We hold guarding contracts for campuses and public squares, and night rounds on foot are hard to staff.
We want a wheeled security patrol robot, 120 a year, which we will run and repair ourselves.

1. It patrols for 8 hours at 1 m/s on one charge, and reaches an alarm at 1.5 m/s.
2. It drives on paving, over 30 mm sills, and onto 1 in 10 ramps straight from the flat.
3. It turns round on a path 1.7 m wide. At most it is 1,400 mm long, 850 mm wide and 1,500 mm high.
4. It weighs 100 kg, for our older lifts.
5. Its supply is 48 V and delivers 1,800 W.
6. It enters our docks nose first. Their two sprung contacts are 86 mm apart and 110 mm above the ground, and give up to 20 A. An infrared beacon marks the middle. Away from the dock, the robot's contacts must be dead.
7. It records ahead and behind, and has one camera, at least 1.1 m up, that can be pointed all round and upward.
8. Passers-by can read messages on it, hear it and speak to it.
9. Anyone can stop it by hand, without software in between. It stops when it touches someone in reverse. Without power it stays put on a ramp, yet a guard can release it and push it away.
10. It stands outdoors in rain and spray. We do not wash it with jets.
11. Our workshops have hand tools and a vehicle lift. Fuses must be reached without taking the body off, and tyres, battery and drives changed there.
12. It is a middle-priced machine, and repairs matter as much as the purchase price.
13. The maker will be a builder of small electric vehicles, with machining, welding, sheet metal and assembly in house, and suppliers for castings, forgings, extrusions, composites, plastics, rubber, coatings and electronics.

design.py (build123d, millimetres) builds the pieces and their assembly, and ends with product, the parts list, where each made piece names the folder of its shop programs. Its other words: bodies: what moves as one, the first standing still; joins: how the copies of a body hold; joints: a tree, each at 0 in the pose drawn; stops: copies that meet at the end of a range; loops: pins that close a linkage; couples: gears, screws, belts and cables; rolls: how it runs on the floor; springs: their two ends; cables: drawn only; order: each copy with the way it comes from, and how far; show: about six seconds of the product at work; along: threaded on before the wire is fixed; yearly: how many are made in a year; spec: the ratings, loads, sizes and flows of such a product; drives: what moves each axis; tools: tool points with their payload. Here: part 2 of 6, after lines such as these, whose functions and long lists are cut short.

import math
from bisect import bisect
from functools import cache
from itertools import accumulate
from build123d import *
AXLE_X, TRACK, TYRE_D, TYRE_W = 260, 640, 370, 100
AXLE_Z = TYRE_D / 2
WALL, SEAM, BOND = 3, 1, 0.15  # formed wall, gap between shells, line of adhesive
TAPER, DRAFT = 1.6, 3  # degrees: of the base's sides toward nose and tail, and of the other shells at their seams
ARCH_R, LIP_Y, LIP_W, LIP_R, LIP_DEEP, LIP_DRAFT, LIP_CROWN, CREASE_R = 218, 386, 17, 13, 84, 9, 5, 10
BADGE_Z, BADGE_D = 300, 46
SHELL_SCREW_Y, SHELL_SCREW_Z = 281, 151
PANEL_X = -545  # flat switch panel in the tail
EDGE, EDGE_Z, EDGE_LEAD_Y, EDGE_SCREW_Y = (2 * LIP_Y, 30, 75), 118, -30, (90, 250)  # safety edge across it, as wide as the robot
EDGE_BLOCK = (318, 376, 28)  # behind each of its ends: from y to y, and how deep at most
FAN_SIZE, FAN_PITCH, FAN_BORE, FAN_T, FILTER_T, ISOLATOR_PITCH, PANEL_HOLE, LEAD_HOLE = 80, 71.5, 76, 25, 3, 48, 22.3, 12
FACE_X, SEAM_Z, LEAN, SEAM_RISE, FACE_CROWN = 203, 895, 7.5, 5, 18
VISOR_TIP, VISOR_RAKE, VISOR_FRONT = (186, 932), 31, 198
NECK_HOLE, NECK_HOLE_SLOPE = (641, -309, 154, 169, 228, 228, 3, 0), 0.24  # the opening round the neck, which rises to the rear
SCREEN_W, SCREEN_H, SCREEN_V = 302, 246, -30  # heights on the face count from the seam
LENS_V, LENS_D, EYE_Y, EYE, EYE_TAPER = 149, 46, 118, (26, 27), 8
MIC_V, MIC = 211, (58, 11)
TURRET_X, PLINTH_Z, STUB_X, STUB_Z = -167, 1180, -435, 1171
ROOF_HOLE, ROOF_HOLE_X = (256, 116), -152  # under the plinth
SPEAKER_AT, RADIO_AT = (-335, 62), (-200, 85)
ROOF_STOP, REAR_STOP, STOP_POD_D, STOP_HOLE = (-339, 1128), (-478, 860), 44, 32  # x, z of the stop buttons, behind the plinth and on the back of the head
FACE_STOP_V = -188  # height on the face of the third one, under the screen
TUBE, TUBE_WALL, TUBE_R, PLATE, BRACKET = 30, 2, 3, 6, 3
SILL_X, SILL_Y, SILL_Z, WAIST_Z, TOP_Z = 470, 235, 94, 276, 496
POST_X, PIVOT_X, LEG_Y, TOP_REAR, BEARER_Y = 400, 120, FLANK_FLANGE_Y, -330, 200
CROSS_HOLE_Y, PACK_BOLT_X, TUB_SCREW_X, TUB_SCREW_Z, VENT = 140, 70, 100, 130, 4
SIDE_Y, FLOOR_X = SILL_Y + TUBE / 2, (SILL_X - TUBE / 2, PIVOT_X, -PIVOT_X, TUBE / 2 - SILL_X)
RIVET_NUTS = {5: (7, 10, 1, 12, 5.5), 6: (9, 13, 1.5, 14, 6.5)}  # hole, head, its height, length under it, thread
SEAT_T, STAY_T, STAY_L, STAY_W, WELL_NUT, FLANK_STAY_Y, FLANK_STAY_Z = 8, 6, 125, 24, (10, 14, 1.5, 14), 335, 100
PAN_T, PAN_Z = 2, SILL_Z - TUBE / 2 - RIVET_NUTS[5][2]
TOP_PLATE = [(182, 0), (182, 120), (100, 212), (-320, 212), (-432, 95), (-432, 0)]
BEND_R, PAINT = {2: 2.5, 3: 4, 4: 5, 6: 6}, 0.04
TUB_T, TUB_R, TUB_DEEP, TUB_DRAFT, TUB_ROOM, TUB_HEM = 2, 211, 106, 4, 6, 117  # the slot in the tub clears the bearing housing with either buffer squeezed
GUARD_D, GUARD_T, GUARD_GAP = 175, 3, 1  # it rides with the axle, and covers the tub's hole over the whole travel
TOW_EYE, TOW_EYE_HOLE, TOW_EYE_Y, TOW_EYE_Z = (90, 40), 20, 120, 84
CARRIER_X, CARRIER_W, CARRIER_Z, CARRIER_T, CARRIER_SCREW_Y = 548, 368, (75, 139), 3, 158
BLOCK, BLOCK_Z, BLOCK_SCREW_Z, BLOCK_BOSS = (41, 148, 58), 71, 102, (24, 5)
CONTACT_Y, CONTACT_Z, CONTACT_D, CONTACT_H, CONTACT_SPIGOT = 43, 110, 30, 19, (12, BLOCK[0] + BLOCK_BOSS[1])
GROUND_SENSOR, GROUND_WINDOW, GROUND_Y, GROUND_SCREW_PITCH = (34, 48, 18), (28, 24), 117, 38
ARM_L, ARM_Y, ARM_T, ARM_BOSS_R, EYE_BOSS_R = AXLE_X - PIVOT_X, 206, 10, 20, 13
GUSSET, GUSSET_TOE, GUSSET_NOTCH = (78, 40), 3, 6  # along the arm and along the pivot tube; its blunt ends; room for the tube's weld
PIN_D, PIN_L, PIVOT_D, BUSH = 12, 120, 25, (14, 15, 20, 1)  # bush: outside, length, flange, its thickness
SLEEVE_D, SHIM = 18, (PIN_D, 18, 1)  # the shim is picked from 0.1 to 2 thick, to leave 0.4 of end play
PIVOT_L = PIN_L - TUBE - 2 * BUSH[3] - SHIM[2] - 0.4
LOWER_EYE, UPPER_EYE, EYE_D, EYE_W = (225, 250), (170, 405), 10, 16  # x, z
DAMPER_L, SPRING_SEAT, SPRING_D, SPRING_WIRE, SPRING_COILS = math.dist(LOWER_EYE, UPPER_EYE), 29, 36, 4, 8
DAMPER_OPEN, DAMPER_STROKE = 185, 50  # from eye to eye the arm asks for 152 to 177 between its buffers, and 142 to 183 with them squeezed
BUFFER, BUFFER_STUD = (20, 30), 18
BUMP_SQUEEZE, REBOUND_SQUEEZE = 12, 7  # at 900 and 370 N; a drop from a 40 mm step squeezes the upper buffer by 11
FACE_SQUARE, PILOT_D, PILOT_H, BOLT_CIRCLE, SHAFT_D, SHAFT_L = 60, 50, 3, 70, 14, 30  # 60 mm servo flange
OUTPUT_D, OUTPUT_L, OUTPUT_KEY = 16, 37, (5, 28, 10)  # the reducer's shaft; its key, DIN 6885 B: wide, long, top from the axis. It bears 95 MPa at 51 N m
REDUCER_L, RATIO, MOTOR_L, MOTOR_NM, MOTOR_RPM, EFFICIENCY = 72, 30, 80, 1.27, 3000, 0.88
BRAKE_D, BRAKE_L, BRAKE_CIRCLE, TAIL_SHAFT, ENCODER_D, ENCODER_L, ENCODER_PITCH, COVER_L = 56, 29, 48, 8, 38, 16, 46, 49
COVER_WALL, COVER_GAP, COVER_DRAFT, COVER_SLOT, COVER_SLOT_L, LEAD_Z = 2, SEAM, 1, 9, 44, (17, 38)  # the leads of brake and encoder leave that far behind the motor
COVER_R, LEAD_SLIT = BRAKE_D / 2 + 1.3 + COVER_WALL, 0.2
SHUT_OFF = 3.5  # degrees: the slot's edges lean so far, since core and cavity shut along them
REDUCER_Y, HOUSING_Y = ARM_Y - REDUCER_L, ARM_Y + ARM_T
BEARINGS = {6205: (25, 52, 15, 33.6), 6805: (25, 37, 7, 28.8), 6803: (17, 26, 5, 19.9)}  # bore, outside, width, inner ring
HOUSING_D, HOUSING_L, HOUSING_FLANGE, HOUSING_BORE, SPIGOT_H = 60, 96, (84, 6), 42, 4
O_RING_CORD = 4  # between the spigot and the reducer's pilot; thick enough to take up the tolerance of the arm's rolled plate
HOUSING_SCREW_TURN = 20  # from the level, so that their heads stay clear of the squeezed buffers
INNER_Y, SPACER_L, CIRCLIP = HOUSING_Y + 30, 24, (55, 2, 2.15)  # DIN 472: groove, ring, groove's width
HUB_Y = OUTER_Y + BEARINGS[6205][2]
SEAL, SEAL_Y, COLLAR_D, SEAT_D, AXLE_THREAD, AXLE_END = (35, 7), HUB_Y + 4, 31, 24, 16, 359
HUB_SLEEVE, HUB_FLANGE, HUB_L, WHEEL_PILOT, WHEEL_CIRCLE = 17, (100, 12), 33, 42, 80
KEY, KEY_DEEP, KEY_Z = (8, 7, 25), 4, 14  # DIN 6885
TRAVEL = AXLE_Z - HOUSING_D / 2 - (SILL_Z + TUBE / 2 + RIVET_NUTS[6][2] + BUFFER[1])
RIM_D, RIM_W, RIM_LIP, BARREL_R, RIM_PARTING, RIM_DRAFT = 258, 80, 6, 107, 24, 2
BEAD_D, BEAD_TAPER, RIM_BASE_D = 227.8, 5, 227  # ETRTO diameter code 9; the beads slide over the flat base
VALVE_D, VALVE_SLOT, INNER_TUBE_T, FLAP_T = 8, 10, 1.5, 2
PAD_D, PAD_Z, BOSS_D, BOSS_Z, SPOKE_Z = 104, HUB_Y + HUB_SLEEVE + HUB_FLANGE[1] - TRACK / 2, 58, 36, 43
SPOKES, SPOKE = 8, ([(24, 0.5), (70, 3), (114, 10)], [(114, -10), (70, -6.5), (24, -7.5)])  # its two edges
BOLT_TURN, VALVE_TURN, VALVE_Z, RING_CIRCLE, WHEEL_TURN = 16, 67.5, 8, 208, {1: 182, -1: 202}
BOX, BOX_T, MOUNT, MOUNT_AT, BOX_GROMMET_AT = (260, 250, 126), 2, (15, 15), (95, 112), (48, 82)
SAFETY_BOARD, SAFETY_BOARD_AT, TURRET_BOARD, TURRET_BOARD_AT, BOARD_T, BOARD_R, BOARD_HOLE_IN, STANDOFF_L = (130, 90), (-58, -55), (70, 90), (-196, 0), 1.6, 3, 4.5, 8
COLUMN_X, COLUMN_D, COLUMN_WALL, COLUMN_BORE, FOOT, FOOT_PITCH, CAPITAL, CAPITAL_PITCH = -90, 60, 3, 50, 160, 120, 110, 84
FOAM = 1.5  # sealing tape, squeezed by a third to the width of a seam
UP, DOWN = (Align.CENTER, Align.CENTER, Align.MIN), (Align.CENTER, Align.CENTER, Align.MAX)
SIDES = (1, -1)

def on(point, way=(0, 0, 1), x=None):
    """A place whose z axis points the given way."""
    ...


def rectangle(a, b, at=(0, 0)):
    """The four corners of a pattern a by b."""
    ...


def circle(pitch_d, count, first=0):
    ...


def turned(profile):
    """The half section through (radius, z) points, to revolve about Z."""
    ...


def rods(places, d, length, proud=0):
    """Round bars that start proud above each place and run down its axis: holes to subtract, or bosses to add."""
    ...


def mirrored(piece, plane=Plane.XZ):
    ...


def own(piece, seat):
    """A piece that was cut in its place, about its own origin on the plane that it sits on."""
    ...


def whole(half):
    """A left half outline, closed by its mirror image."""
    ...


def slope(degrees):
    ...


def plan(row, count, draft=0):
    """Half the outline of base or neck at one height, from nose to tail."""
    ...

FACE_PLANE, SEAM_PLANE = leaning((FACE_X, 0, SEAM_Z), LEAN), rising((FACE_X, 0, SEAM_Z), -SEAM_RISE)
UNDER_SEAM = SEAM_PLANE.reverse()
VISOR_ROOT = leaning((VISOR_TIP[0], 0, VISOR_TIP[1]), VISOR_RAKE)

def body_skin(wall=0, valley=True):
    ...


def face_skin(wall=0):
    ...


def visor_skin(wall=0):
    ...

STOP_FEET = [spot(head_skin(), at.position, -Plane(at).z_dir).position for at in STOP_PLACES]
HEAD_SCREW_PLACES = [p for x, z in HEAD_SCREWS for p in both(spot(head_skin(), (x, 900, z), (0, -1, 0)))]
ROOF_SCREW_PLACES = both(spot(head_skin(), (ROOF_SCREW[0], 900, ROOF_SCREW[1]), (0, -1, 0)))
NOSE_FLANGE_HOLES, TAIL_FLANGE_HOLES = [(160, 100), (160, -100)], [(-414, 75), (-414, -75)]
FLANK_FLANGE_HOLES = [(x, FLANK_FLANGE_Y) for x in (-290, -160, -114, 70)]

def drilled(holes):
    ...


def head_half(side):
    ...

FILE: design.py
def from_seam(x, y, z):
    """Where a point lies, seen square to the seam."""
    return tuple(SEAM_PLANE.to_local_coords(Vector(x, y, z)))[:2]


def roof_openings():
    with BuildSketch(SEAM_PLANE) as openings:
        with Locations(from_seam(ROOF_HOLE_X, 0, 1135)):
            RectangleRounded(*ROOF_HOLE, 16)
        with Locations(from_seam(STUB_X, 0, 1040)):
            Circle(10)  # antenna lead
        with Locations(from_seam(*STOP_FEET[0])):
            Circle(STOP_HOLE / 2)
    return openings.sketch


ROOF_HOLES = [(ROOF_SCREW_PLACES, 4)]


@cache
def make_head_top():
    with BuildPart() as top:
        add(head_half(1))
        extrude(roof_openings(), amount=300, mode=Mode.SUBTRACT)
        add(drilled(ROOF_HOLES), mode=Mode.SUBTRACT)
    return own(top.part, SEAM_PLANE)


def chin_openings():
    with BuildSketch(SEAM_PLANE) as openings:
        with BuildLine():
            rim = [from_seam(x, y, NECK_HOLE[0] - NECK_HOLE_SLOPE * x) for x, y, _ in whole(plan(NECK_HOLE, 18, DRAFT))]
            for k in range(1, len(rim), 2):
                ThreePointArc(rim[k], rim[(k + 1) % len(rim)], rim[(k + 2) % len(rim)])
        make_face()
        with Locations(*[from_seam(SPEAKER_AT[0] - 20 - 20 * k, side * SPEAKER_AT[1], 790) for k in range(3) for side in SIDES]):
            SlotOverall(60, 11, rotation=90)  # loudspeaker slots
        with Locations(from_seam(*STOP_FEET[1])):
            Circle(STOP_HOLE / 2)
    return openings.sketch


HEAD_HOLES = [(HEAD_SCREW_PLACES, 4)]


@cache
def make_head_bottom():
    with BuildPart() as bottom:
        add(head_half(-1))
        extrude(chin_openings(), amount=-340, mode=Mode.SUBTRACT)
        add(drilled(HEAD_HOLES), mode=Mode.SUBTRACT)
    return own(bottom.part, UNDER_SEAM)


def face_window(unit, grow=0):
    """The outline of the "lens", an "eye" or the "microphone"."""
    with BuildSketch(mode=Mode.PRIVATE) as window:
        if unit == "lens":
            Circle(LENS_D / 2)
        elif unit == "eye":
            Trapezoid(*EYE, 90 - EYE_TAPER, rotation=180)
            fillet(window.vertices(), 3)
        else:
            RectangleRounded(*MIC, 3)
        if grow:
            offset(amount=grow)
    return window.sketch


def face_openings():
    with BuildSketch(FACE_PLANE) as openings:
        with Locations((0, SCREEN_V)):
            RectangleRounded(SCREEN_W, SCREEN_H, 3)
        with Locations((0, LENS_V)):
            add(face_window("lens"))
        with Locations((EYE_Y, LENS_V), (-EYE_Y, LENS_V)):
            add(face_window("eye"))
        with Locations((0, MIC_V)):
            add(face_window("microphone"))
        with Locations((0, FACE_STOP_V)):
            Circle(PANEL_HOLE / 2)
    return openings.sketch


@cache
def make_face_panel():
    with BuildPart() as face:
        add(face_skin())
        add(face_skin(WALL), mode=Mode.SUBTRACT)
        split(bisect_by=FACE_PLANE)
        extrude(face_openings(), amount=FACE_CROWN + 5, mode=Mode.SUBTRACT)
    return own(face.part, FACE_PLANE)


@cache
def make_visor():
    with BuildPart() as visor:
        with Locations((VISOR_FRONT, 0, VISOR_TIP[1])):
            Box(250, 600, 260, align=(Align.MAX, Align.CENTER, Align.MIN))
        split(bisect_by=VISOR_ROOT)
        add(visor_skin(), mode=Mode.INTERSECT)
        add(visor_skin(WALL), mode=Mode.SUBTRACT)
    return visor.part


# ================================================================ Standard parts

CAP_HEADS = {2: (3.8, 2, 1.5), 3: (5.5, 3, 2.5), 4: (7, 4, 3), 5: (8.5, 5, 4), 6: (10, 6, 5), 8: (13, 8, 6)}  # across, high, key
BUTTON_HEADS = {3: (5.7, 1.65, 2), 4: (7.6, 2.2, 2.5), 5: (9.5, 2.75, 3), 6: (10.5, 3.3, 4)}
PAN_HEADS = {2.2: (4.2, 1.8), 2.9: (5.5, 2.4), 3.5: (6.6, 2.9), 4.2: (8, 3.5)}
NUTS = {4: (7, 3.2, 5), 8: (13, 4, 0), 10: (16, 8.4, 0), 16: (24, 14.8, 19.6), 22: (27, 3, 0)}  # across flats, high, over the nylon ring
CLINCH_NUTS = {4: (7.9, 2, 5.4), 5: (8.7, 2, 6.4), 6: (11, 4, 8.7)}  # body, high, shank
PITCH = {2: 0.4, 3: 0.5, 4: 0.7, 5: 0.8, 6: 1, 8: 1.25, 10: 1.5, 16: 2, 22: 1.5}
CLEAR = {2: 2.4, 2.2: 2.5, 2.9: 3.2, 3: 3.4, 3.5: 4, 4: 4.5, 4.2: 4.8, 5: 5.5, 6: 6.6, 8: 9}
CORE = {2.2: 1.7, 2.9: 2.3, 3.5: 2.8, 4.2: 3.35}  # pilot holes for tapping screws
FLIP, DRILL_POINT = Rot(180, 0, 0), 0.3
TOP, LEFT, RIGHT = (0, 0, 1), (0, 1, 0), (0, -1, 0)


def revolved(*profile):
    with BuildPart() as part:
        revolve(turned(profile), Axis.Z)
    return part.part


def ring(bore, outside, high, low=0):
    return revolved((bore / 2, low), (outside / 2, low), (outside / 2, high), (bore / 2, high))


def at_height(points, z):
    return [Pos(x, y, z) for x, y in points]


def tapped(places, d, deep):
    """Blind tapped holes: the thread, three pitches of core hole, and the drill's point."""
    core, end = d - PITCH[d], deep + 3 * PITCH[d]
    with BuildPart(mode=Mode.PRIVATE) as hole:
        revolve(turned([(0, 0.5), (d / 2, 0.5), (d / 2, -deep), (core / 2, -deep), (core / 2, -end), (0, -end - DRILL_POINT * core)]), Axis.Z)
    return [place * hole.part for place in places]


def headed(d, length, head, high, rounding, socket):
    with BuildPart() as screw:
        Cylinder(head / 2, high, align=UP)
        fillet(screw.edges().group_by(Axis.Z)[-1], rounding)
        Cylinder(d / 2, length, align=DOWN)
        chamfer(screw.edges().group_by(Axis.Z)[0], 0.12 * d)
        with BuildSketch(Plane.XY.offset(high)):
            if socket:
                RegularPolygon(socket / 2, 6, major_radius=False)
            else:
                Rectangle(0.55 * head, 0.15 * head)
                Rectangle(0.15 * head, 0.55 * head)
        extrude(amount=-0.55 * high, mode=Mode.SUBTRACT)
    return screw.part


@cache
def make_cap_screw(d, length):
    head, high, key = CAP_HEADS[d]
    return headed(d, length, head, high, 0.1 * d, key)


@cache
def make_button_screw(d, length):
    head, high, key = BUTTON_HEADS[d]
    return headed(d, length, head, high, 0.85 * high, key)


@cache
def make_tapping_screw(d, length):
    head, high = PAN_HEADS[d]
    return headed(d, length, head, high, 0.4 * high, 0)


@cache
def make_set_screw(d, length):
    with BuildPart() as screw:
        Cylinder(d / 2, length, align=DOWN)
        chamfer(screw.edges().group_by(Axis.Z)[0], 0.12 * d)
        with BuildSketch():
            RegularPolygon(d / 4, 6, major_radius=False)
        extrude(amount=-0.55 * d, mode=Mode.SUBTRACT)
    return screw.part


@cache
def make_shoulder_screw(d, length):
    """ISO 7379; the shoulder seats on z = 0."""
    thread, long, head, high = {10: (8, 13, 16, 7), 12: (10, 16, 18, 8)}[d]
    with BuildPart() as screw:
        revolve(turned([(0, -long), (thread / 2 - 1, -long), (thread / 2, 1 - long), (thread / 2, 0), (d / 2 - 0.02, 0), (d / 2 - 0.02, length),
                        (head / 2, length), (head / 2, length + high - 1), (head / 2 - 1, length + high), (0, length + high)]), Axis.Z)
        with BuildSketch(Plane.XY.offset(length + high)):
            RegularPolygon(d / 4, 6, major_radius=False)
        extrude(amount=-0.6 * high, mode=Mode.SUBTRACT)
    return screw.part


@cache
def make_nut(d):
    flats, high, over = NUTS[d]
    with BuildPart() as nut:
        with BuildSketch():
            RegularPolygon(flats / 2, 6, major_radius=False)
        extrude(amount=high)
        if over:
            Cylinder(0.47 * flats, over, align=UP)
            chamfer(nut.edges().group_by(Axis.Z)[-1], 0.07 * flats)
        Cylinder(d / 2, 3 * d, mode=Mode.SUBTRACT)
    return nut.part


@cache
def make_washer(size):
    return ring(*size)


@cache
def make_clinch_nut(d):
    body, high, shank = CLINCH_NUTS[d]
    return revolved((d / 2, -0.9), (shank / 2, -0.9), (shank / 2, 0), (body / 2, 0), (body / 2, high), (d / 2, high))


@cache
def make_insert():
    return ring(3, 4, 0, -4)


@cache
def make_standoff():
    return ring(3, 4.2, STANDOFF_L)


@cache
def make_rivet_nut(d):
    hole, head, high, long, thread = RIVET_NUTS[d]
    neck = d / 2 + 0.3
    return revolved((neck, high), (head / 2, high), (head / 2, 0), (hole / 2, 0), (hole / 2, -long), (d / 2, -long), (d / 2, thread - long), (neck, thread - long))


@cache
def make_well_nut():
    body, flange, high, long = WELL_NUT
    return revolved((2.7, high), (flange / 2, high), (flange / 2, 0), (body / 2, 0), (body / 2, -long), (2.5, -long), (2.5, -long / 2), (2.7, -long / 2))


@cache
def make_grommet(hole, bore, t):
    lip, flange = hole / 2 + 2, 2
    return revolved((bore / 2, flange), (lip - 1, flange), (lip, 0), (hole / 2, 0), (hole / 2, -t), (lip, -t), (lip - 1, -t - flange), (bore / 2, -t - flange))


@cache
def make_tube_plug():
    with BuildPart() as plug:
        with BuildSketch():
            RectangleRounded(TUBE, TUBE, TUBE_R)
        extrude(amount=3)
        with BuildSketch():
            RectangleRounded(TUBE - 2 * TUBE_WALL, TUBE - 2 * TUBE_WALL, TUBE_R - TUBE_WALL)
            RectangleRounded(TUBE - 4 * TUBE_WALL, TUBE - 4 * TUBE_WALL, 1, mode=Mode.SUBTRACT)
        extrude(amount=-8)
    return plug.part


@cache
def make_inner_ring(size):
    bore, _, wide, inner = BEARINGS[size]
    return ring(bore, inner, wide)


@cache
def make_outer_ring(size):
    _, outside, wide, inner = BEARINGS[size]
    return ring(inner + 0.5, outside, wide)


@cache
def make_bush():
    outside, long, flange, t = BUSH
    return revolved((PIN_D / 2, t), (flange / 2, t), (flange / 2, 0), (outside / 2, 0), (outside / 2, t - long + 0.8), (outside / 2 - 0.4, t - long), (PIN_D / 2, t - long))


@cache
def make_circlip():
    groove, t, _ = CIRCLIP
    with BuildPart() as clip:
        with BuildSketch():
            Circle(groove / 2)
            with Locations((0, -0.9)):
                Circle(groove / 2 - 3.8, mode=Mode.SUBTRACT)
            with Locations((6.5, 3.6 - groove / 2 + 1), (-6.5, 3.6 - groove / 2 + 1)):
                Circle(3)
                Circle(1.25, mode=Mode.SUBTRACT)
            Rectangle(7.6, groove, align=(Align.CENTER, Align.MAX), mode=Mode.SUBTRACT)
        extrude(amount=t)
    return clip.part


@cache
def make_seal():
    r, outer, wide = SEAL[0] / 2, BEARINGS[6205][1] / 2, SEAL[1]
    return revolved((outer - 0.6, 0), (outer, 0.7), (outer, wide), (r + 1.5, wide), (r, wide - 0.4), (r + 1.4, wide - 2), (r, 2), (r + 1.6, 0.4), (r + 2.6, 1.4),
                    (r + 2.6, wide - 2), (outer - 2, wide - 2), (outer - 2, 0))


@cache
def make_o_ring():
    with BuildPart() as seal:
        Torus((PILOT_D - O_RING_CORD) / 2, O_RING_CORD / 2)
    return seal.part


@cache
def make_key():
    with BuildPart() as key:
        with BuildSketch():
            SlotOverall(KEY[2], KEY[0])
        extrude(amount=KEY[1])
    return key.part


@cache
def make_buffer():
    d, high = BUFFER
    return revolved((0, -BUFFER_STUD), (3, -BUFFER_STUD), (3, 0), (d / 2, 0), (d / 2, high - 1), (d / 2 - 1, high), (0, high))


@cache
def make_rubber_mount():
    d, high = MOUNT
    with BuildPart() as mount:
        Cylinder(d / 2, high, align=UP)
        add(rods([FLIP, Pos(0, 0, high)], 4, 6), mode=Mode.SUBTRACT)
    return mount.part


# ================================================================ Sheet and tube

def pierced(holes):
    """Round holes, given as (points, diameter), to subtract from a sketch."""
    with BuildSketch(mode=Mode.PRIVATE) as cuts:
        for points, d in holes:
            with Locations(*points):
                Circle(d / 2)
    return cuts.sketch


def folded(t, base, leaves=()):
    """A sheet whose leaves fold up. Each is (the place where its bend starts, with x outward; the angle; its outline from the end of the bend)."""
    hinge = Axis((0, 0, t + BEND_R.get(t, t)), (0, -1, 0))
    with BuildPart() as sheet:
        extrude(base, amount=t, dir=(0, 0, 1))
        for edge, angle, leaf in leaves:
            root = Face.make_rect(leaf.bounding_box().size.Y, t, Plane.YZ.shift_origin((0, 0, t / 2)))
            add(edge * Solid.revolve(root, angle, hinge))
            add(edge * Solid.extrude(leaf.face(), (0, 0, t)).rotate(hinge, angle))
    return sheet.part


def outlined(half, corner, holes, windows=(), sharp=()):
    """A symmetric blank from its left half, with (places, length, width) windows; the sharp corners stay square for a bend."""
    with BuildSketch() as outline:
        Polygon(*[p for p in whole(half) if p[1]], align=None)
        fillet([v for v in outline.vertices() if all(math.dist((v.X, abs(v.Y)), p) > 0.01 for p in sharp)], corner)
        add(pierced(holes), mode=Mode.SUBTRACT)
        for places, long, wide in windows:
            with Locations(*places):
                RectangleRounded(long, wide, 10, mode=Mode.SUBTRACT)
    return outline.sketch


def leaf(long, wide, holes=(), corner=4):
    with BuildSketch() as outline:
        Rectangle(long, wide, align=(Align.MIN, Align.CENTER))
        fillet(outline.vertices().group_by(Axis.X)[-1], corner)
        if holes:
            add(pierced(holes), mode=Mode.SUBTRACT)
    return outline.sketch


def plate(long, wide, corner, holes, at=(0, 0)):
    with BuildSketch() as outline:
        with Locations(at):
            RectangleRounded(long, wide, corner)
        add(pierced(holes), mode=Mode.SUBTRACT)
    return outline.sketch


def on_tube(stations, way):
    """Places on one face of a tube that lies along x."""
    return [on(Vector(x, 0, 0) + Vector(way) * TUBE / 2, way) for x in stations]


def square_tube(length, holes):
    with BuildPart() as tube:
        with BuildSketch(Plane.YZ):
            RectangleRounded(TUBE, TUBE, TUBE_R)
            RectangleRounded(TUBE - 2 * TUBE_WALL, TUBE - 2 * TUBE_WALL, TUBE_R - TUBE_WALL, mode=Mode.SUBTRACT)
        extrude(amount=length / 2, both=True)
        add([rod for places, d in holes for rod in rods(places, d, TUBE_WALL + 1, 1)], mode=Mode.SUBTRACT)
    return tube.part


# ================================================================ Frame

TUB_PILOTS = [end * AXLE_X + way * TUB_SCREW_X for end in SIDES for way in SIDES]
TOP_RAIL_X = (TOP_REAR + PIVOT_X + TUBE / 2) / 2
POST_Z, LEG_Z = (SILL_Z + WAIST_Z) / 2, (WAIST_Z + TOP_Z) / 2
# Length and holes of each tube; closed ones have a vent for welding.
SILL = 2 * SILL_X, [(on_tube((AXLE_X, -AXLE_X), TOP), RIVET_NUTS[6][0])]
WAIST_RAIL = 2 * POST_X + TUBE, [(on_tube((AXLE_X, -AXLE_X), (0, 0, -1)), RIVET_NUTS[6][0]), (on_tube(TUB_PILOTS, LEFT), CORE[4.2])]
CROSS_TUBE = 2 * SILL_Y - TUBE, [(on_tube((CROSS_HOLE_Y, -CROSS_HOLE_Y), TOP), RIVET_NUTS[5][0])]
BEARER = 2 * PIVOT_X - TUBE, [(on_tube((PACK_BOLT_X, -PACK_BOLT_X), TOP), RIVET_NUTS[6][0])]
POST = WAIST_Z - SILL_Z - TUBE, [(on_tube([POST_Z - TUB_SCREW_Z], LEFT), CORE[4.2])]
PIVOT_POST = POST[0], [*POST[1], (on_tube([POST_Z - AXLE_Z], LEFT) + on_tube([POST_Z - AXLE_Z], RIGHT), SLEEVE_D)]
LEG = TOP_Z - WAIST_Z - TUBE, [(on_tube([0], TOP), VENT)]
TOP_RAIL = 2 * (TOP_RAIL_X - TOP_REAR), [(on_tube([x - TOP_RAIL_X for x, _ in FLANK_FLANGE_HOLES], TOP), RIVET_NUTS[5][0])]
TOP_CROSS = 2 * LEG_Y - TUBE, [(on_tube([0], (0, 0, -1)), VENT)]


@cache
def make_sill():
    return square_tube(*SILL)


@cache
def make_waist_rail():
    return square_tube(*WAIST_RAIL)


@cache
def make_cross_tube():
    return square_tube(*CROSS_TUBE)


@cache
def make_bearer():
    return square_tube(*BEARER)


@cache
def make_post():
    return square_tube(*POST)


@cache
def make_pivot_post():
    return square_tube(*PIVOT_POST)


@cache
def make_leg():
    return square_tube(*LEG)


@cache
def make_top_rail():
    return square_tube(*TOP_RAIL)


@cache
def make_top_cross():
    return square_tube(*TOP_CROSS)


# Sleeve and lug are welded on a mandrel with a gauge tube between them; the sleeve's welds are dressed flush, and both are then drilled and reamed in line.
LUG_HOLE = [(0, AXLE_Z - POST_Z)], 10.2


@cache
def make_pivot_lug():
    return folded(PLATE, plate(TUBE - 2 * TUBE_R, POST[0], 1, [LUG_HOLE]))


@cache
def make_pivot_sleeve():
    return ring(PIN_D, SLEEVE_D - 0.1, TUBE)


@cache
def make_tow_eye():
    long, wide = TOW_EYE
    return folded(PLATE, leaf(long, wide, [([(long - wide / 2, 0)], TOW_EYE_HOLE)], wide / 2 - 2))


@cache
def make_damper_ear():
    with BuildPart() as ear:
        with BuildSketch():
            with Locations((-(UPPER_EYE[0] - PIVOT_X) / 2, 0)):
                SlotCenterToCenter(UPPER_EYE[0] - PIVOT_X, 2 * EYE_BOSS_R)
            Circle(4, mode=Mode.SUBTRACT)  # M8
        extrude(amount=PLATE)
    return ear.part


COLUMN_BOLTS, CAPITAL_BOLTS = rectangle(FOOT_PITCH, FOOT_PITCH), rectangle(CAPITAL_PITCH, CAPITAL_PITCH)


@cache
def make_column_seat():
    return folded(SEAT_T, plate(FOOT, FOOT, 3, [(COLUMN_BOLTS, 8), ([(0, 0)], 2 * COLUMN_BORE)]))


CARRIER_STAY_Z = SILL_Z - TUBE / 2 + 1


def bent_stay(long, wide, rise, hole):
    """An angle whose upright face lies on x = 0, with a hole that high above its foot."""
    heel = STAY_T + BEND_R[STAY_T]
    with BuildSketch() as foot:
        with Locations((-heel, 0)):
            Rectangle(long - heel, wide, align=(Align.MAX, Align.CENTER))
    return STAY_T, foot.sketch, [(Pos(-heel, 0), 90, leaf(rise - heel + wide / 2, wide, [([(rise - heel, 0)], hole)]))]


def shell_stay_blank():
    return bent_stay(STAY_L, STAY_W, SHELL_SCREW_Z - SILL_Z - TUBE / 2, WELL_NUT[0])


def carrier_stay_blank():
    return bent_stay(CARRIER_X - CARRIER_T - SILL_X, TUBE, CONTACT_Z - CARRIER_STAY_Z, CLINCH_NUTS[6][2])


@cache
def make_shell_stay():
    return folded(*shell_stay_blank())


@cache
def make_carrier_stay():
    return folded(*carrier_stay_blank())


@cache
def make_flank_stay():
    return folded(BRACKET, leaf(FLANK_STAY_Y - SIDE_Y + 10, STAY_W, [([(FLANK_STAY_Y - SIDE_Y, 0)], CLEAR[4.2])]))


@cache
def make_left_block():
    """Bonded into the pillar between the arches."""
    with BuildPart() as block:
        with Locations((0, FLANK_STAY_Y - 8, FLANK_STAY_Z + BRACKET)):
            Box(STAY_W, 16, 18, align=(Align.CENTER, Align.MIN, Align.MIN))
            Box(STAY_W, 60, 5, align=(Align.CENTER, Align.MIN, Align.MIN))
            Box(4, 60, 18, align=(Align.CENTER, Align.MIN, Align.MIN))
        with Locations((0, LIP_Y - 14, FLANK_STAY_Z + BRACKET)):
            Box(STAY_W, 20, 50, align=(Align.CENTER, Align.MIN, Align.MIN))
        add(body_skin(WALL + BOND), mode=Mode.INTERSECT)
        add(rods([on((0, FLANK_STAY_Y, FLANK_STAY_Z + BRACKET), (0, 0, -1))], CORE[4.2], 15), mode=Mode.SUBTRACT)
    return block.part


@cache
def make_right_block():
    return mirrored(make_left_block())


@cache
def make_left_edge_block():
    """Bonded to the tail's rounded corner, it backs the end of the safety edge."""
    near, far, deep = EDGE_BLOCK
    with BuildPart() as block:
        with Locations((PANEL_X, near, EDGE_Z)):
            Box(deep, far - near, EDGE[1], align=(Align.MIN, Align.MIN, Align.CENTER))
        add(body_skin(-BOND), mode=Mode.SUBTRACT)
    return block.part


@cache
def make_right_edge_block():
    return mirrored(make_left_edge_block())


PAN_SCREWS = [(x, side * CROSS_HOLE_Y) for x in FLOOR_X for side in SIDES]
PAN_DRAINS = (rectangle(2 * POST_X, 2 * BEARER_Y), 8)


@cache
def make_belly_pan():
    return folded(PAN_T, plate(2 * SILL_X, 2 * SIDE_Y, 20, [(PAN_SCREWS, CLEAR[5]), PAN_DRAINS]))


FLANK_SCREWS = [(x, side * y) for side in SIDES for x, y in FLANK_FLANGE_HOLES]


@cache
def make_top_plate():
    holes = [(FLANK_SCREWS, CLEAR[5]), (NOSE_FLANGE_HOLES + TAIL_FLANGE_HOLES, CLINCH_NUTS[5][2]), (rectangle(FOOT_PITCH, FOOT_PITCH, (COLUMN_X, 0)), CLEAR[8]), ([(COLUMN_X, 0)], COLUMN_BORE)]
    return folded(WALL, outlined(TOP_PLATE, 30, holes, [([(70, 0)], 80, 230)]))  # it is whole over the switchgear


TUB_SCREWS = [(way * x, z - AXLE_Z) for x, z in ((ARM_L, TUB_SCREW_Z), (TUB_SCREW_X, WAIST_Z)) for way in SIDES]
TUB_HOLES = [(at_height(TUB_SCREWS, TUB_T), CLEAR[4.2]), (at_height([(ARM_L, 0), (-ARM_L, 0)], TUB_T), 22)]


def tub_room(wall):
    """The room round a wheel, from the frame's side outward."""
    with BuildPart() as room:
        with BuildSketch(Plane.XY.offset(wall)):
            with Locations((0, -TUB_R / 2)):
                SlotCenterToCenter(TUB_R, 2 * (TUB_R - wall * (1 - slope(TUB_DRAFT))), rotation=90)
        extrude(amount=TUB_DEEP + 20, taper=-TUB_DRAFT)
        fillet(room.faces().sort_by(Axis.Z)[0].edges(), 10 - wall)
    return room.part


def tub_opening():
    with BuildSketch() as opening:
        with Locations((0, (BUMP_SQUEEZE - REBOUND_SQUEEZE) / 2)):
            SlotCenterToCenter(2 * TRAVEL + BUMP_SQUEEZE + REBOUND_SQUEEZE, HOUSING_D + 2 * TUB_ROOM, rotation=90)
    return opening.sketch


@cache
def make_wheel_tub():
    with BuildPart() as tub:
        with Locations((0, TUB_HEM - AXLE_Z)):
            Box(3 * TUB_R, 2 * TUB_R, TUB_DEEP, align=(Align.CENTER, Align.MIN, Align.MIN))
        add(tub_room(0), mode=Mode.INTERSECT)
        add(tub_room(TUB_T), mode=Mode.SUBTRACT)
        extrude(tub_opening(), amount=TUB_T, mode=Mode.SUBTRACT)
        add(drilled(TUB_HOLES), mode=Mode.SUBTRACT)
    return tub.part


@cache
def make_splash_guard():
    return ring(HOUSING_D - 1, GUARD_D, GUARD_T)


# ================================================================ Charging contacts; their x runs to the right or left, y up, and z back or forward along the robot

GROUND_WINDOWS = [(side * GROUND_Y, sum(CARRIER_Z) / 2 - CONTACT_Z) for side in SIDES]
GROUND_SCREWS = [(0, way * GROUND_SCREW_PITCH / 2) for way in SIDES]


def carrier_blank():
    low, high = (z - CONTACT_Z for z in CARRIER_Z)
    heel, middle = CARRIER_T + BEND_R[CARRIER_T], (low + high) / 2
    with BuildSketch() as web:
        with Locations((0, middle)):
            Rectangle(CARRIER_W - 2 * heel, high - low)
        add(pierced([([(side * CARRIER_SCREW_Y, 0) for side in SIDES], CLEAR[6]), ([(side * CONTACT_Y, 0) for side in SIDES], BLOCK_BOSS[0] + 0.4),
                     ([(0, BLOCK_SCREW_Z - CONTACT_Z)], CLINCH_NUTS[6][2]), ([(x, y + v) for x, y in GROUND_WINDOWS for _, v in GROUND_SCREWS], CLEAR[3])]), mode=Mode.SUBTRACT)
        with Locations(*GROUND_WINDOWS):
            RectangleRounded(*GROUND_WINDOW, 3, mode=Mode.SUBTRACT)
    wall = leaf(CARRIER_X - SILL_X - heel - 1, high - low)
    return CARRIER_T, web.sketch, [(Pos(side * (CARRIER_W / 2 - heel), middle) * Rot(0, 0, 90 - 90 * side), 90, wall) for side in SIDES]


@cache
def make_carrier():
    return folded(*carrier_blank())


@cache
def make_ground_sensor():
    """It looks ahead and down through the carrier, for kerbs, feet and drops."""
    with BuildPart() as sensor:
        Box(*GROUND_SENSOR, align=DOWN)
        with BuildSketch():
            RectangleRounded(GROUND_WINDOW[0] - 1, GROUND_WINDOW[1] - 1, 3)
        extrude(amount=1)
        add(rods(at_height(GROUND_SCREWS, 0), 3, FOOT_THREAD), mode=Mode.SUBTRACT)
    return sensor.part


BLOCK_HOLES = [(at_height([(side * CONTACT_Y, 0) for side in SIDES], BLOCK[0]), CONTACT_SPIGOT[0] + 0.2), ([Pos(0, BLOCK_SCREW_Z - CONTACT_Z, BLOCK[0])], CLEAR[6])]


@cache
def make_contact_block():
    with BuildPart() as block:
        with Locations((0, BLOCK_Z - CONTACT_Z)):
            Box(BLOCK[1], BLOCK[2], BLOCK[0], align=(Align.CENTER, Align.MIN, Align.MIN))
        with Locations((CONTACT_Y, 0), (-CONTACT_Y, 0)):
            Cylinder(BLOCK_BOSS[0] / 2, BLOCK_BOSS[1], align=DOWN)  # they keep the contacts off the steel
        add([rod for places, d in BLOCK_HOLES for rod in rods(places, d, BLOCK[0] + BLOCK_BOSS[1])], mode=Mode.SUBTRACT)
    return block.part


# The shank runs through the block, so that the cable's lug is clamped on brass
CONTACT = [(CONTACT_D / 2 - 6, CONTACT_H), (CONTACT_D / 2, CONTACT_H - 11), (CONTACT_D / 2, 0), (CONTACT_SPIGOT[0] / 2, 0), (CONTACT_SPIGOT[0] / 2, 0.5 - CONTACT_SPIGOT[1]),
           (CONTACT_SPIGOT[0] / 2 - 0.5, -CONTACT_SPIGOT[1])]
CONTACT_THREAD, CONTACT_DIMPLE = 14, 3


@cache
def make_contact():
    with BuildPart() as contact:
        revolve(turned([(0, CONTACT_H - CONTACT_DIMPLE), (CONTACT_DIMPLE, CONTACT_H), *CONTACT, (0, -CONTACT_SPIGOT[1])]), Axis.Z)
        add(tapped([Pos(0, 0, -CONTACT_SPIGOT[1]) * FLIP], 8, CONTACT_THREAD), mode=Mode.SUBTRACT)
    return contact.part


BADGE = [(0, 1.5), (BADGE_D / 2 - 4, 1.5), (BADGE_D / 2 - 4, 2.5), (BADGE_D / 2 - 1, 2.5), (BADGE_D / 2, 1.5), (BADGE_D / 2, 0), (0, 0)]


@cache
def make_badge():
    return revolved(*BADGE)


# ================================================================ Suspension and drive. z runs outward along the axle, and x away from the pivot.

FACE_HOLES, HOUSING_HOLES = circle(BOLT_CIRCLE, 4, 45), [p for side in SIDES for p in circle(BOLT_CIRCLE, 2, side * HOUSING_SCREW_TURN)]  # reducer and housing each have their own screws
FLANGE_HOLES = [(FACE_HOLES, CAP_HEADS[5][0] + 1), (HOUSING_HOLES, CLEAR[5])]
ARM_EYE = (LOWER_EYE[0] - AXLE_X, LOWER_EYE[1] - AXLE_Z)


def arm_outline():
    bosses = [((0, 0), HOUSING_FLANGE[0] / 2), (ARM_EYE, EYE_BOSS_R), ((-ARM_L, 0), ARM_BOSS_R)]
    with BuildSketch() as outline:
        corners = []
        for (a, r), (b, s) in zip(bosses, bosses[1:] + bosses[:1]):
            turn = math.atan2(b[1] - a[1], b[0] - a[0]) - math.acos((r - s) / math.dist(a, b))  # where the common tangent touches both
            corners += [(p[0] + radius * math.cos(turn), p[1] + radius * math.sin(turn)) for p, radius in ((a, r), (b, s))]
            with Locations(a):
                Circle(r)
        Polygon(*corners, align=None)
        add(pierced([(FACE_HOLES, CLEAR[5]), ([(-ARM_L, 0)], PIVOT_D + 0.2)]), mode=Mode.SUBTRACT)
    return outline.sketch


@cache
def make_swing_arm():
    with BuildPart() as arm:
        extrude(arm_outline(), amount=ARM_T)
        add(rods([Pos(0, 0, ARM_T)], PILOT_D, ARM_T) + rods([Pos(*ARM_EYE, ARM_T)], 8, ARM_T), mode=Mode.SUBTRACT)  # H7 pilot, M8
        add(rods(at_height(HOUSING_HOLES, ARM_T), 5, ARM_T), mode=Mode.SUBTRACT)  # M5
    return arm.part


@cache
def make_gusset():
    """x runs along the arm from the pivot tube, and y inward along that tube."""
    long, deep = GUSSET
    with BuildPart() as gusset:
        with BuildSketch():
            Polygon((GUSSET_NOTCH, 0), (long, 0), (long, GUSSET_TOE), (2 * GUSSET_TOE, deep), (0, deep), (0, GUSSET_NOTCH), align=None)
        extrude(amount=PLATE / 2, both=True)
    return gusset.part


PIVOT_TUBE = [(BUSH[0] / 2, 0.5), (BUSH[0] / 2 + 0.5, 0), (PIVOT_D / 2 - 0.5, 0), (PIVOT_D / 2, 0.5), (PIVOT_D / 2, PIVOT_L - 0.5), (PIVOT_D / 2 - 0.5, PIVOT_L),
              (BUSH[0] / 2 + 0.5, PIVOT_L), (BUSH[0] / 2, PIVOT_L - 0.5)]


@cache
def make_pivot_tube():
    return revolved(*PIVOT_TUBE)


def housing_outside():
    (flange, t), r = (HOUSING_FLANGE[0] / 2, HOUSING_FLANGE[1]), HOUSING_D / 2
    return ([(r - 1, HOUSING_L), (r, HOUSING_L - 1), (r, t), (flange - 0.5, t), (flange, t - 0.5), (flange, 0.5)],
            [(PILOT_D / 2 - 0.32, -SPIGOT_H), (PILOT_D / 2 - 0.02, 0.3 - SPIGOT_H), (PILOT_D / 2 - 0.02, 0), (flange - 0.5, 0), (flange, 0.5)])


def housing_bore():
    r, shoulder = BEARINGS[6205][1] / 2 - 0.008, INNER_Y - HOUSING_Y  # seat M7
    return [(r + 0.6, HOUSING_L), (r, HOUSING_L - 1.5), (r, shoulder), (HOUSING_BORE / 2, shoulder), (HOUSING_BORE / 2, -SPIGOT_H)]


@cache
def make_housing():
    barrel, spigot = housing_outside()
    with BuildPart() as housing:
        revolve(turned([*barrel, *spigot[-2::-1], *housing_bore()[::-1]]), Axis.Z)
        with Locations((0, 0, HUB_Y - HOUSING_Y)):
            Cylinder(CIRCLIP[0] / 2, CIRCLIP[2], align=UP, mode=Mode.SUBTRACT)
        add([rod for points, d in FLANGE_HOLES for rod in rods(at_height(points, HOUSING_FLANGE[1]), d, HOUSING_FLANGE[1])], mode=Mode.SUBTRACT)
    return housing.part

AXLE_BACK, AXLE_BORE, AXLE_KEYWAY = ARM_Y + PILOT_H + 1 - INNER_Y, 36, 32  # the collar reaches into the arm, and holds the whole keyway
KEYWAY_RELIEF = (21.5, 3)  # diameter and width of the groove in which the keyway ends
AXLE_SEAT, AXLE_RELIEF = HUB_Y - INNER_Y - 0.5, (HUB_Y + HUB_L - 4 - INNER_Y, 3, 13)  # the thread's relief: start, width, diameter


def axle_outside():
    journal, seat, thread, end, collar = BEARINGS[6205][0] / 2 + 0.005, SEAT_D / 2 - 0.01, AXLE_THREAD / 2, AXLE_END - INNER_Y, COLLAR_D / 2  # journal k6
    return [(thread - 1.5, end), (thread, end - 1.5), (thread, AXLE_RELIEF[0]), (seat - 0.5, AXLE_RELIEF[0]), (seat, AXLE_RELIEF[0] - 0.5), (seat, AXLE_SEAT),
            (journal - 0.3, AXLE_SEAT), (journal, AXLE_SEAT - 1), (journal, 0), (collar - 0.3, 0), (collar, -0.3)]


@cache
def make_axle():
    back, r, outside = AXLE_BACK, OUTPUT_D / 2, axle_outside()
    with BuildPart() as axle:
        revolve(turned([(0, outside[0][1]), *outside, (COLLAR_D / 2, back + 0.5), (COLLAR_D / 2 - 0.5, back), (r + 0.5, back), (r, back + 0.5),
                        (r, back + AXLE_BORE), (0, back + AXLE_BORE + DRILL_POINT * OUTPUT_D)]), Axis.Z)
        add(ring(AXLE_RELIEF[2], SEAT_D, sum(AXLE_RELIEF[:2]), AXLE_RELIEF[0]), mode=Mode.SUBTRACT)
        add(ring(r, KEYWAY_RELIEF[0], back + AXLE_KEYWAY + KEYWAY_RELIEF[1], back + AXLE_KEYWAY), mode=Mode.SUBTRACT)
        with Locations((0, 0, back)):
            Box(OUTPUT_KEY[2] + 0.3, OUTPUT_KEY[0], AXLE_KEYWAY, align=(Align.MIN, Align.CENTER, Align.MIN), mode=Mode.SUBTRACT)
        with BuildSketch(Plane.YZ.offset(SEAT_D / 2 - KEY_DEEP)):
            with Locations((0, HUB_Y - INNER_Y + KEY_Z)):
                SlotOverall(KEY[2], KEY[0], rotation=90)
        extrude(amount=KEY[1], mode=Mode.SUBTRACT)
    return axle.part


SPACER = (BEARINGS[6205][0] + 1, 32)


@cache
def make_bearing_spacer():
    return ring(*SPACER, SPACER_L)


def hub_outside():
    sleeve, flange, face, pilot = SEAL[0] / 2, HUB_FLANGE[0] / 2, HUB_SLEEVE + HUB_FLANGE[1], WHEEL_PILOT / 2 - 0.02
    return ([(sleeve - 1.2, 0), (sleeve, 3), (sleeve, HUB_SLEEVE), (flange - 0.5, HUB_SLEEVE), (flange, HUB_SLEEVE + 0.5), (flange, face - 0.5)],
            [(pilot - 0.8, HUB_L), (pilot, HUB_L - 0.8), (pilot, face), (flange - 0.5, face), (flange, face - 0.5)])


HUB_BORE = [(SEAT_D / 2 + 0.5, HUB_L), (SEAT_D / 2, HUB_L - 0.5), (SEAT_D / 2, 0.5), (SEAT_D / 2 + 0.5, 0)]
HUB_KEYWAY = SEAT_D / 2 - KEY_DEEP + KEY[1] + 0.3
WHEEL_BOLTS = circle(WHEEL_CIRCLE, 4, BOLT_TURN)


@cache
def make_hub():
    inner, outer = hub_outside()
    with BuildPart() as hub:
        revolve(turned([*inner, *outer[-2::-1], *HUB_BORE]), Axis.Z)
        Box(HUB_KEYWAY, KEY[0], HUB_L, align=(Align.MIN, Align.CENTER, Align.MIN), mode=Mode.SUBTRACT)
        add(rods(at_height(WHEEL_BOLTS, HUB_SLEEVE + HUB_FLANGE[1]), 8, HUB_FLANGE[1]), mode=Mode.SUBTRACT)
    return hub.part


def square_flange(low, high):
    with BuildPart(mode=Mode.PRIVATE) as flange:
        with BuildSketch(Plane.XY.offset(low)):
            RectangleRounded(FACE_SQUARE, FACE_SQUARE, 4)
        extrude(amount=high - low)
    return flange.part


SHAFT_KEY = (5, 18, 9)  # the motor's key: wide, long, and its top from the axis
REDUCER_THREADS = [(at_height(FACE_HOLES, REDUCER_L), 5, 10), ([at * FLIP for at in at_height(FACE_HOLES, 0)], 5, 12)]


@cache
def make_reducer():
    with BuildPart() as case:
        add([square_flange(0, 22), square_flange(REDUCER_L - 10, REDUCER_L)])
        Cylinder(FACE_SQUARE / 2 - 0.5, REDUCER_L, align=UP)
        Cylinder(PILOT_D / 2 - 0.01, REDUCER_L + PILOT_H, align=UP)
        add(rods([FLIP], PILOT_D, PILOT_H + 0.5) + rods([FLIP], 26, REDUCER_L) + rods([FLIP], 20, REDUCER_L + PILOT_H), mode=Mode.SUBTRACT)
        add([rod for places, d, deep in REDUCER_THREADS for rod in rods(places, d, deep)], mode=Mode.SUBTRACT)
    return case.part


@cache
def make_reducer_input():
    with BuildPart() as sleeve:
        revolve(turned([(SHAFT_D / 2, PILOT_H + 0.2), (12.9, PILOT_H + 0.2), (12.9, 40.3), (0, 40.3), (0, SHAFT_L + 2), (SHAFT_D / 2, SHAFT_L + 2)]), Axis.Z)
        Box(SHAFT_KEY[2] + 0.3, SHAFT_KEY[0], SHAFT_L, align=(Align.MIN, Align.CENTER, Align.MIN), mode=Mode.SUBTRACT)
    return sleeve.part


def shaft_key(end):
    wide, long, top = SHAFT_KEY
    with BuildPart(mode=Mode.PRIVATE) as key:
        with BuildSketch(Plane.YZ):
            with Locations((0, end - 2 - long / 2)):
                SlotOverall(long, wide, rotation=90)
        extrude(amount=top)
    return key.part


@cache
def make_reducer_output():
    end, (wide, long, top) = REDUCER_L + OUTPUT_L, OUTPUT_KEY
    with BuildPart() as output:
        revolve(turned([(0, 40.5), (12.95, 40.5), (12.95, REDUCER_L - 0.1), (9.95, REDUCER_L - 0.1), (9.95, REDUCER_L + PILOT_H), (OUTPUT_D / 2 + 0.005, REDUCER_L + PILOT_H), (OUTPUT_D / 2 + 0.005, end - 0.5),
                        (OUTPUT_D / 2 - 0.5, end), (0, end)]), Axis.Z)
        with Locations((0, 0, end - 2)):
            Box(top, wide, long, align=(Align.MIN, Align.CENTER, Align.MAX))
    return output.part


MOTOR_FLANGE, MOTOR_PLUG = 8, (-FACE_SQUARE / 2 - 8, 0, -MOTOR_L / 2)
BRAKE_SCREWS, ENCODER_SCREWS = circle(BRAKE_CIRCLE, 3), circle(ENCODER_PITCH, 2, 90)
MOTOR_THREADS = [([at * FLIP for at in at_height(BRAKE_SCREWS, -MOTOR_L)], 3, 8)]
BRAKE_THREADS = [([at * FLIP for at in at_height(ENCODER_SCREWS, -BRAKE_L)], 3, 8)]


@cache
def make_motor():
    with BuildPart() as stator:
        with BuildSketch():
            Rectangle(FACE_SQUARE, FACE_SQUARE)
            RegularPolygon(FACE_SQUARE / 2, 8, major_radius=False, rotation=22.5, mode=Mode.INTERSECT)
        extrude(amount=-MOTOR_L)
        add(square_flange(-MOTOR_FLANGE, 0))
        Cylinder(PILOT_D / 2 - 0.01, PILOT_H, align=UP)
        with Locations(MOTOR_PLUG):
            Box(10, 18, 24, align=(Align.MIN, Align.CENTER, Align.CENTER))
        add(rods([Pos(0, 0, PILOT_H)], SHAFT_D + 0.1, MOTOR_L + PILOT_H) + rods([Pos(0, 0, -10)], 34, MOTOR_L - 20), mode=Mode.SUBTRACT)
        add(rods(at_height(FACE_HOLES, 0), CLEAR[5], MOTOR_FLANGE) + rods(*MOTOR_THREADS[0]), mode=Mode.SUBTRACT)
    return stator.part


@cache
def make_rotor():
    r, tail, end = SHAFT_D / 2, TAIL_SHAFT / 2, -MOTOR_L - BRAKE_L - ENCODER_L + 3
    with BuildPart() as rotor:
        revolve(turned([(0, SHAFT_L), (r, SHAFT_L), (r, -10.2), (16.6, -10.2), (16.6, 10.2 - MOTOR_L), (r, 10.2 - MOTOR_L), (r, -MOTOR_L), (tail, -MOTOR_L), (tail, end), (0, end)]), Axis.Z)
        add(shaft_key(SHAFT_L))
        with Locations((tail - 0.5, 0, -MOTOR_L)):
            Box(2, TAIL_SHAFT, BRAKE_L + ENCODER_L, align=(Align.MIN, Align.CENTER, Align.MAX), mode=Mode.SUBTRACT)  # flat for the brake and the encoder
    return rotor.part


def flatted_bore(d, flat, low, high):
    with BuildPart(mode=Mode.PRIVATE) as bore:
        with BuildSketch(Plane.XY.offset(low)):
            Circle(d / 2)
            with Locations((flat, 0)):
                Rectangle(d, d, align=(Align.MIN, Align.CENTER), mode=Mode.SUBTRACT)
        extrude(amount=high - low)
    return bore.part


@cache
def make_brake():
    with BuildPart() as brake:
        add(ring(15, BRAKE_D, -5.2, -BRAKE_L))
        add(rods(at_height(BRAKE_SCREWS, 0), 5.5, 6))
        add(rods(at_height(BRAKE_SCREWS, 0), 3.2, BRAKE_L) + rods(*BRAKE_THREADS[0]), mode=Mode.SUBTRACT)
    return brake.part


@cache
def make_brake_disc():
    with BuildPart() as disc:
        revolve(turned([(0, -0.1), (20.5, -0.1), (20.5, -5.1), (7, -5.1), (7, -10), (0, -10)]), Axis.Z)
        add(flatted_bore(TAIL_SHAFT, TAIL_SHAFT / 2 - 0.5, -10, 0), mode=Mode.SUBTRACT)
    return disc.part


@cache
def make_encoder():
    with BuildPart() as encoder:
        Cylinder(ENCODER_D / 2, ENCODER_L, align=DOWN)
        with BuildSketch():
            SlotCenterToCenter(ENCODER_PITCH, 8, rotation=90)
            add(pierced([(ENCODER_SCREWS, CLEAR[3])]), mode=Mode.SUBTRACT)
        extrude(amount=-3)
        add(rods([Pos()], 14, ENCODER_L - 2) + rods([Pos(0, 0, -5)], 30, 3), mode=Mode.SUBTRACT)
    return encoder.part


@cache
def make_encoder_disc():
    with BuildPart() as disc:
        revolve(turned([(0, -1), (6.8, -1), (6.8, -6), (14, -6), (14, -7), (6.8, -7), (6.8, -12), (0, -12)]), Axis.Z)
        add(flatted_bore(TAIL_SHAFT, TAIL_SHAFT / 2 - 0.5, -12, 0), mode=Mode.SUBTRACT)
    return disc.part


def cover_solid(wall):
    with BuildPart() as cup:
        with BuildSketch(Plane.XY.offset(-COVER_GAP)):
            Circle(COVER_R - wall)
        extrude(amount=COVER_GAP + wall - COVER_L, taper=COVER_DRAFT)
        fillet(cup.edges().sort_by(Axis.Z)[0], 3 - wall)
    return cup.part


@cache
def make_drive_cover():
    with BuildPart() as cover:
        add(cover_solid(0))
        add(cover_solid(COVER_WALL), mode=Mode.SUBTRACT)
        with BuildSketch(Plane.XY.offset(-BRAKE_L - 3)):
            with Locations(*ENCODER_SCREWS):
                Circle(3.1)
        extrude(amount=BRAKE_L + 4 - COVER_L, taper=-COVER_DRAFT)
        fillet(cover.edges(Select.NEW), COVER_WALL / 2)
        with Locations(*at_height(ENCODER_SCREWS, -COVER_L)):
            Cone(CLEAR[3] / 2 - 0.1, CLEAR[3] / 2 + 0.1, COVER_L - BRAKE_L - 3, align=UP, mode=Mode.SUBTRACT)
        with BuildSketch(Plane.XY.offset(-COVER_SLOT_L)):  # slot for the two leads
            with Locations((-BRAKE_D / 2, 0)):
                Rectangle(8, COVER_SLOT)
        extrude(amount=COVER_L, taper=-SHUT_OFF, mode=Mode.SUBTRACT)
    return cover.part


@cache
def make_cover_seal():
    return ring(BRAKE_D - 1, 2 * COVER_R + 1, FOAM)


@cache
def make_lead_seal():
    """Slit lengthwise, it is clipped over the two leads first; the cover's tapered slot then slides over it on wet sealant and squeezes it shut. x counts from the motor's back."""
    first, last = COVER_GAP + 0.1, COVER_SLOT_L - 0.1
    with BuildPart() as strip:
        with BuildSketch():
            ends = [(x, COVER_SLOT / 2 + LEAD_SLIT + (last - x) * slope(SHUT_OFF)) for x in (last, first)]
            Polygon(*ends, *((x, -y) for x, y in ends[::-1]), align=None)
            add(pierced([([(z, 0) for z in LEAD_Z], 4)]), mode=Mode.SUBTRACT)
            Rectangle(LEAD_Z[-1], LEAD_SLIT, align=(Align.MIN, Align.CENTER), mode=Mode.SUBTRACT)
        extrude(amount=COVER_WALL)
    return strip.part


def damper_eye(z, way):
    """An eye with its neck and spring seat."""
    with BuildPart(mode=Mode.PRIVATE) as end:
        revolve(turned([(0, z), (7, z), (7, z + way * (SPRING_SEAT - 5)), (SPRING_D / 2 + 1, z + way * (SPRING_SEAT - 5)), (SPRING_D / 2 + 1, z + way * SPRING_SEAT),
                        (0, z + way * SPRING_SEAT)]), Axis.Z)
        with Locations(on((0, 0, z), LEFT)):
            Cylinder(EYE_D, EYE_W - 0.3)
            Cylinder(EYE_D / 2, EYE_W, mode=Mode.SUBTRACT)
    return end.part


@cache
def make_damper():
    with BuildPart() as body:
        add([damper_eye(0, 1), ring(8.1, 24, 100, SPRING_SEAT)])
    return body.part


@cache
def make_damper_rod():
    with BuildPart() as rod:
        add([damper_eye(DAMPER_L, -1), *rods([Pos(0, 0, DAMPER_L - SPRING_SEAT)], 8, DAMPER_STROKE + 25)])
    return rod.part


@cache
def make_coil():
    fitted, r = DAMPER_L - 2 * SPRING_SEAT, (SPRING_D - SPRING_WIRE) / 2
    pitch = (fitted - SPRING_WIRE) / SPRING_COILS
    with BuildPart() as coil:
        with BuildLine():
            path = Helix(pitch, fitted - SPRING_WIRE, r, center=(0, 0, SPRING_WIRE / 2))
        with BuildSketch(Plane(path @ 0, z_dir=path % 0)):
            Circle(SPRING_WIRE / 2)
        sweep(is_frenet=True)
    return coil.part


# ================================================================ Wheel

RING_SCREWS = circle(RING_CIRCLE, SPOKES)
RIM_FRONT = [(WHEEL_PILOT / 2 + 1, BOSS_Z), (BOSS_D / 2, BOSS_Z), (BARREL_R + 4, SPOKE_Z), (BARREL_R + 7, RIM_W / 2 + RIM_LIP), (RIM_D / 2 - 1.5, RIM_W / 2 + RIM_LIP),
             (RIM_D / 2, RIM_W / 2 + RIM_LIP - 1.5)]
RIM_BARREL = [(RIM_BASE_D / 2 - 1, -RIM_W / 2), (RIM_BASE_D / 2, 3 - RIM_W / 2), (RIM_BASE_D / 2, RIM_W / 2 - (BEAD_D - RIM_BASE_D) / 2 / slope(BEAD_TAPER)), (BEAD_D / 2, RIM_W / 2),
              (RIM_D / 2 - 1.5, RIM_W / 2), (RIM_D / 2, RIM_W / 2 + 1.5)]
RIM_BORE = [(WHEEL_PILOT / 2 + 1, PAD_Z), (WHEEL_PILOT / 2, PAD_Z + 1), (WHEEL_PILOT / 2, BOSS_Z - 1), (WHEEL_PILOT / 2 + 1, BOSS_Z)]
VALVE_PLACE = Rot(0, 0, VALVE_TURN) * on((BEAD_D / 2, 0, VALVE_Z), (1, 0, 0))
BOLT_SEAT = (15, RIM_PARTING - 2)


@cache
def rim_casting(stock):
    """The rim as cast, with that stock on the faces that are turned; the mould parts behind the spokes."""
    top, low, draft, outside = RIM_W / 2 + RIM_LIP + 2.5 * stock, -RIM_W / 2 - stock, slope(RIM_DRAFT), RIM_D / 2 + stock
    with BuildSketch(Plane.XY.offset(RIM_PARTING)) as windows:
        Circle(BARREL_R)
        Circle(BOSS_D / 2 + 1, mode=Mode.SUBTRACT)
        with BuildSketch(mode=Mode.PRIVATE) as spoke:
            with BuildLine():
                for edge, other in (SPOKE, SPOKE[::-1]):
                    ThreePointArc(*edge)
                    Line(edge[-1], other[0])
            make_face()
        with PolarLocations(0, SPOKES):
            add(spoke.sketch, mode=Mode.SUBTRACT)
        fillet(windows.vertices(), 3)
    with BuildPart() as casting:
        revolve(turned([(0, top), (outside, top), (outside + (top - RIM_PARTING) * draft, RIM_PARTING), (BEAD_D / 2 + stock + (RIM_PARTING - low) * draft * 0.6, RIM_PARTING),
                        (BEAD_D / 2 + stock, low), (BARREL_R + (RIM_PARTING - low) * draft * 0.8, low), (BARREL_R, RIM_PARTING), (PAD_D / 2, RIM_PARTING),
                        (PAD_D / 2 - (RIM_PARTING - PAD_Z + stock) * draft, PAD_Z - stock), (0, PAD_Z - stock)]), Axis.Z)
        with Locations(*at_height(RING_SCREWS, RIM_PARTING)):
            Cone(6.5, 8, RIM_PARTING - low, align=DOWN)  # ribs for the ring's screws
        extrude(windows.sketch, amount=top - RIM_PARTING + 1, taper=-RIM_DRAFT, mode=Mode.SUBTRACT)
        with BuildSketch(Plane.YZ.rotated((0, 0, VALVE_TURN)).offset(BARREL_R - 5)):  # the valve slides in with the tyre
            ends = [(VALVE_SLOT / 2 + (VALVE_Z - z) * draft, z) for z in (low - 1, VALVE_Z + VALVE_SLOT / 2)]
            Polygon(*ends, *((-y, z) for y, z in ends[::-1]), align=None)
        extrude(amount=20, mode=Mode.SUBTRACT)
    return casting.part
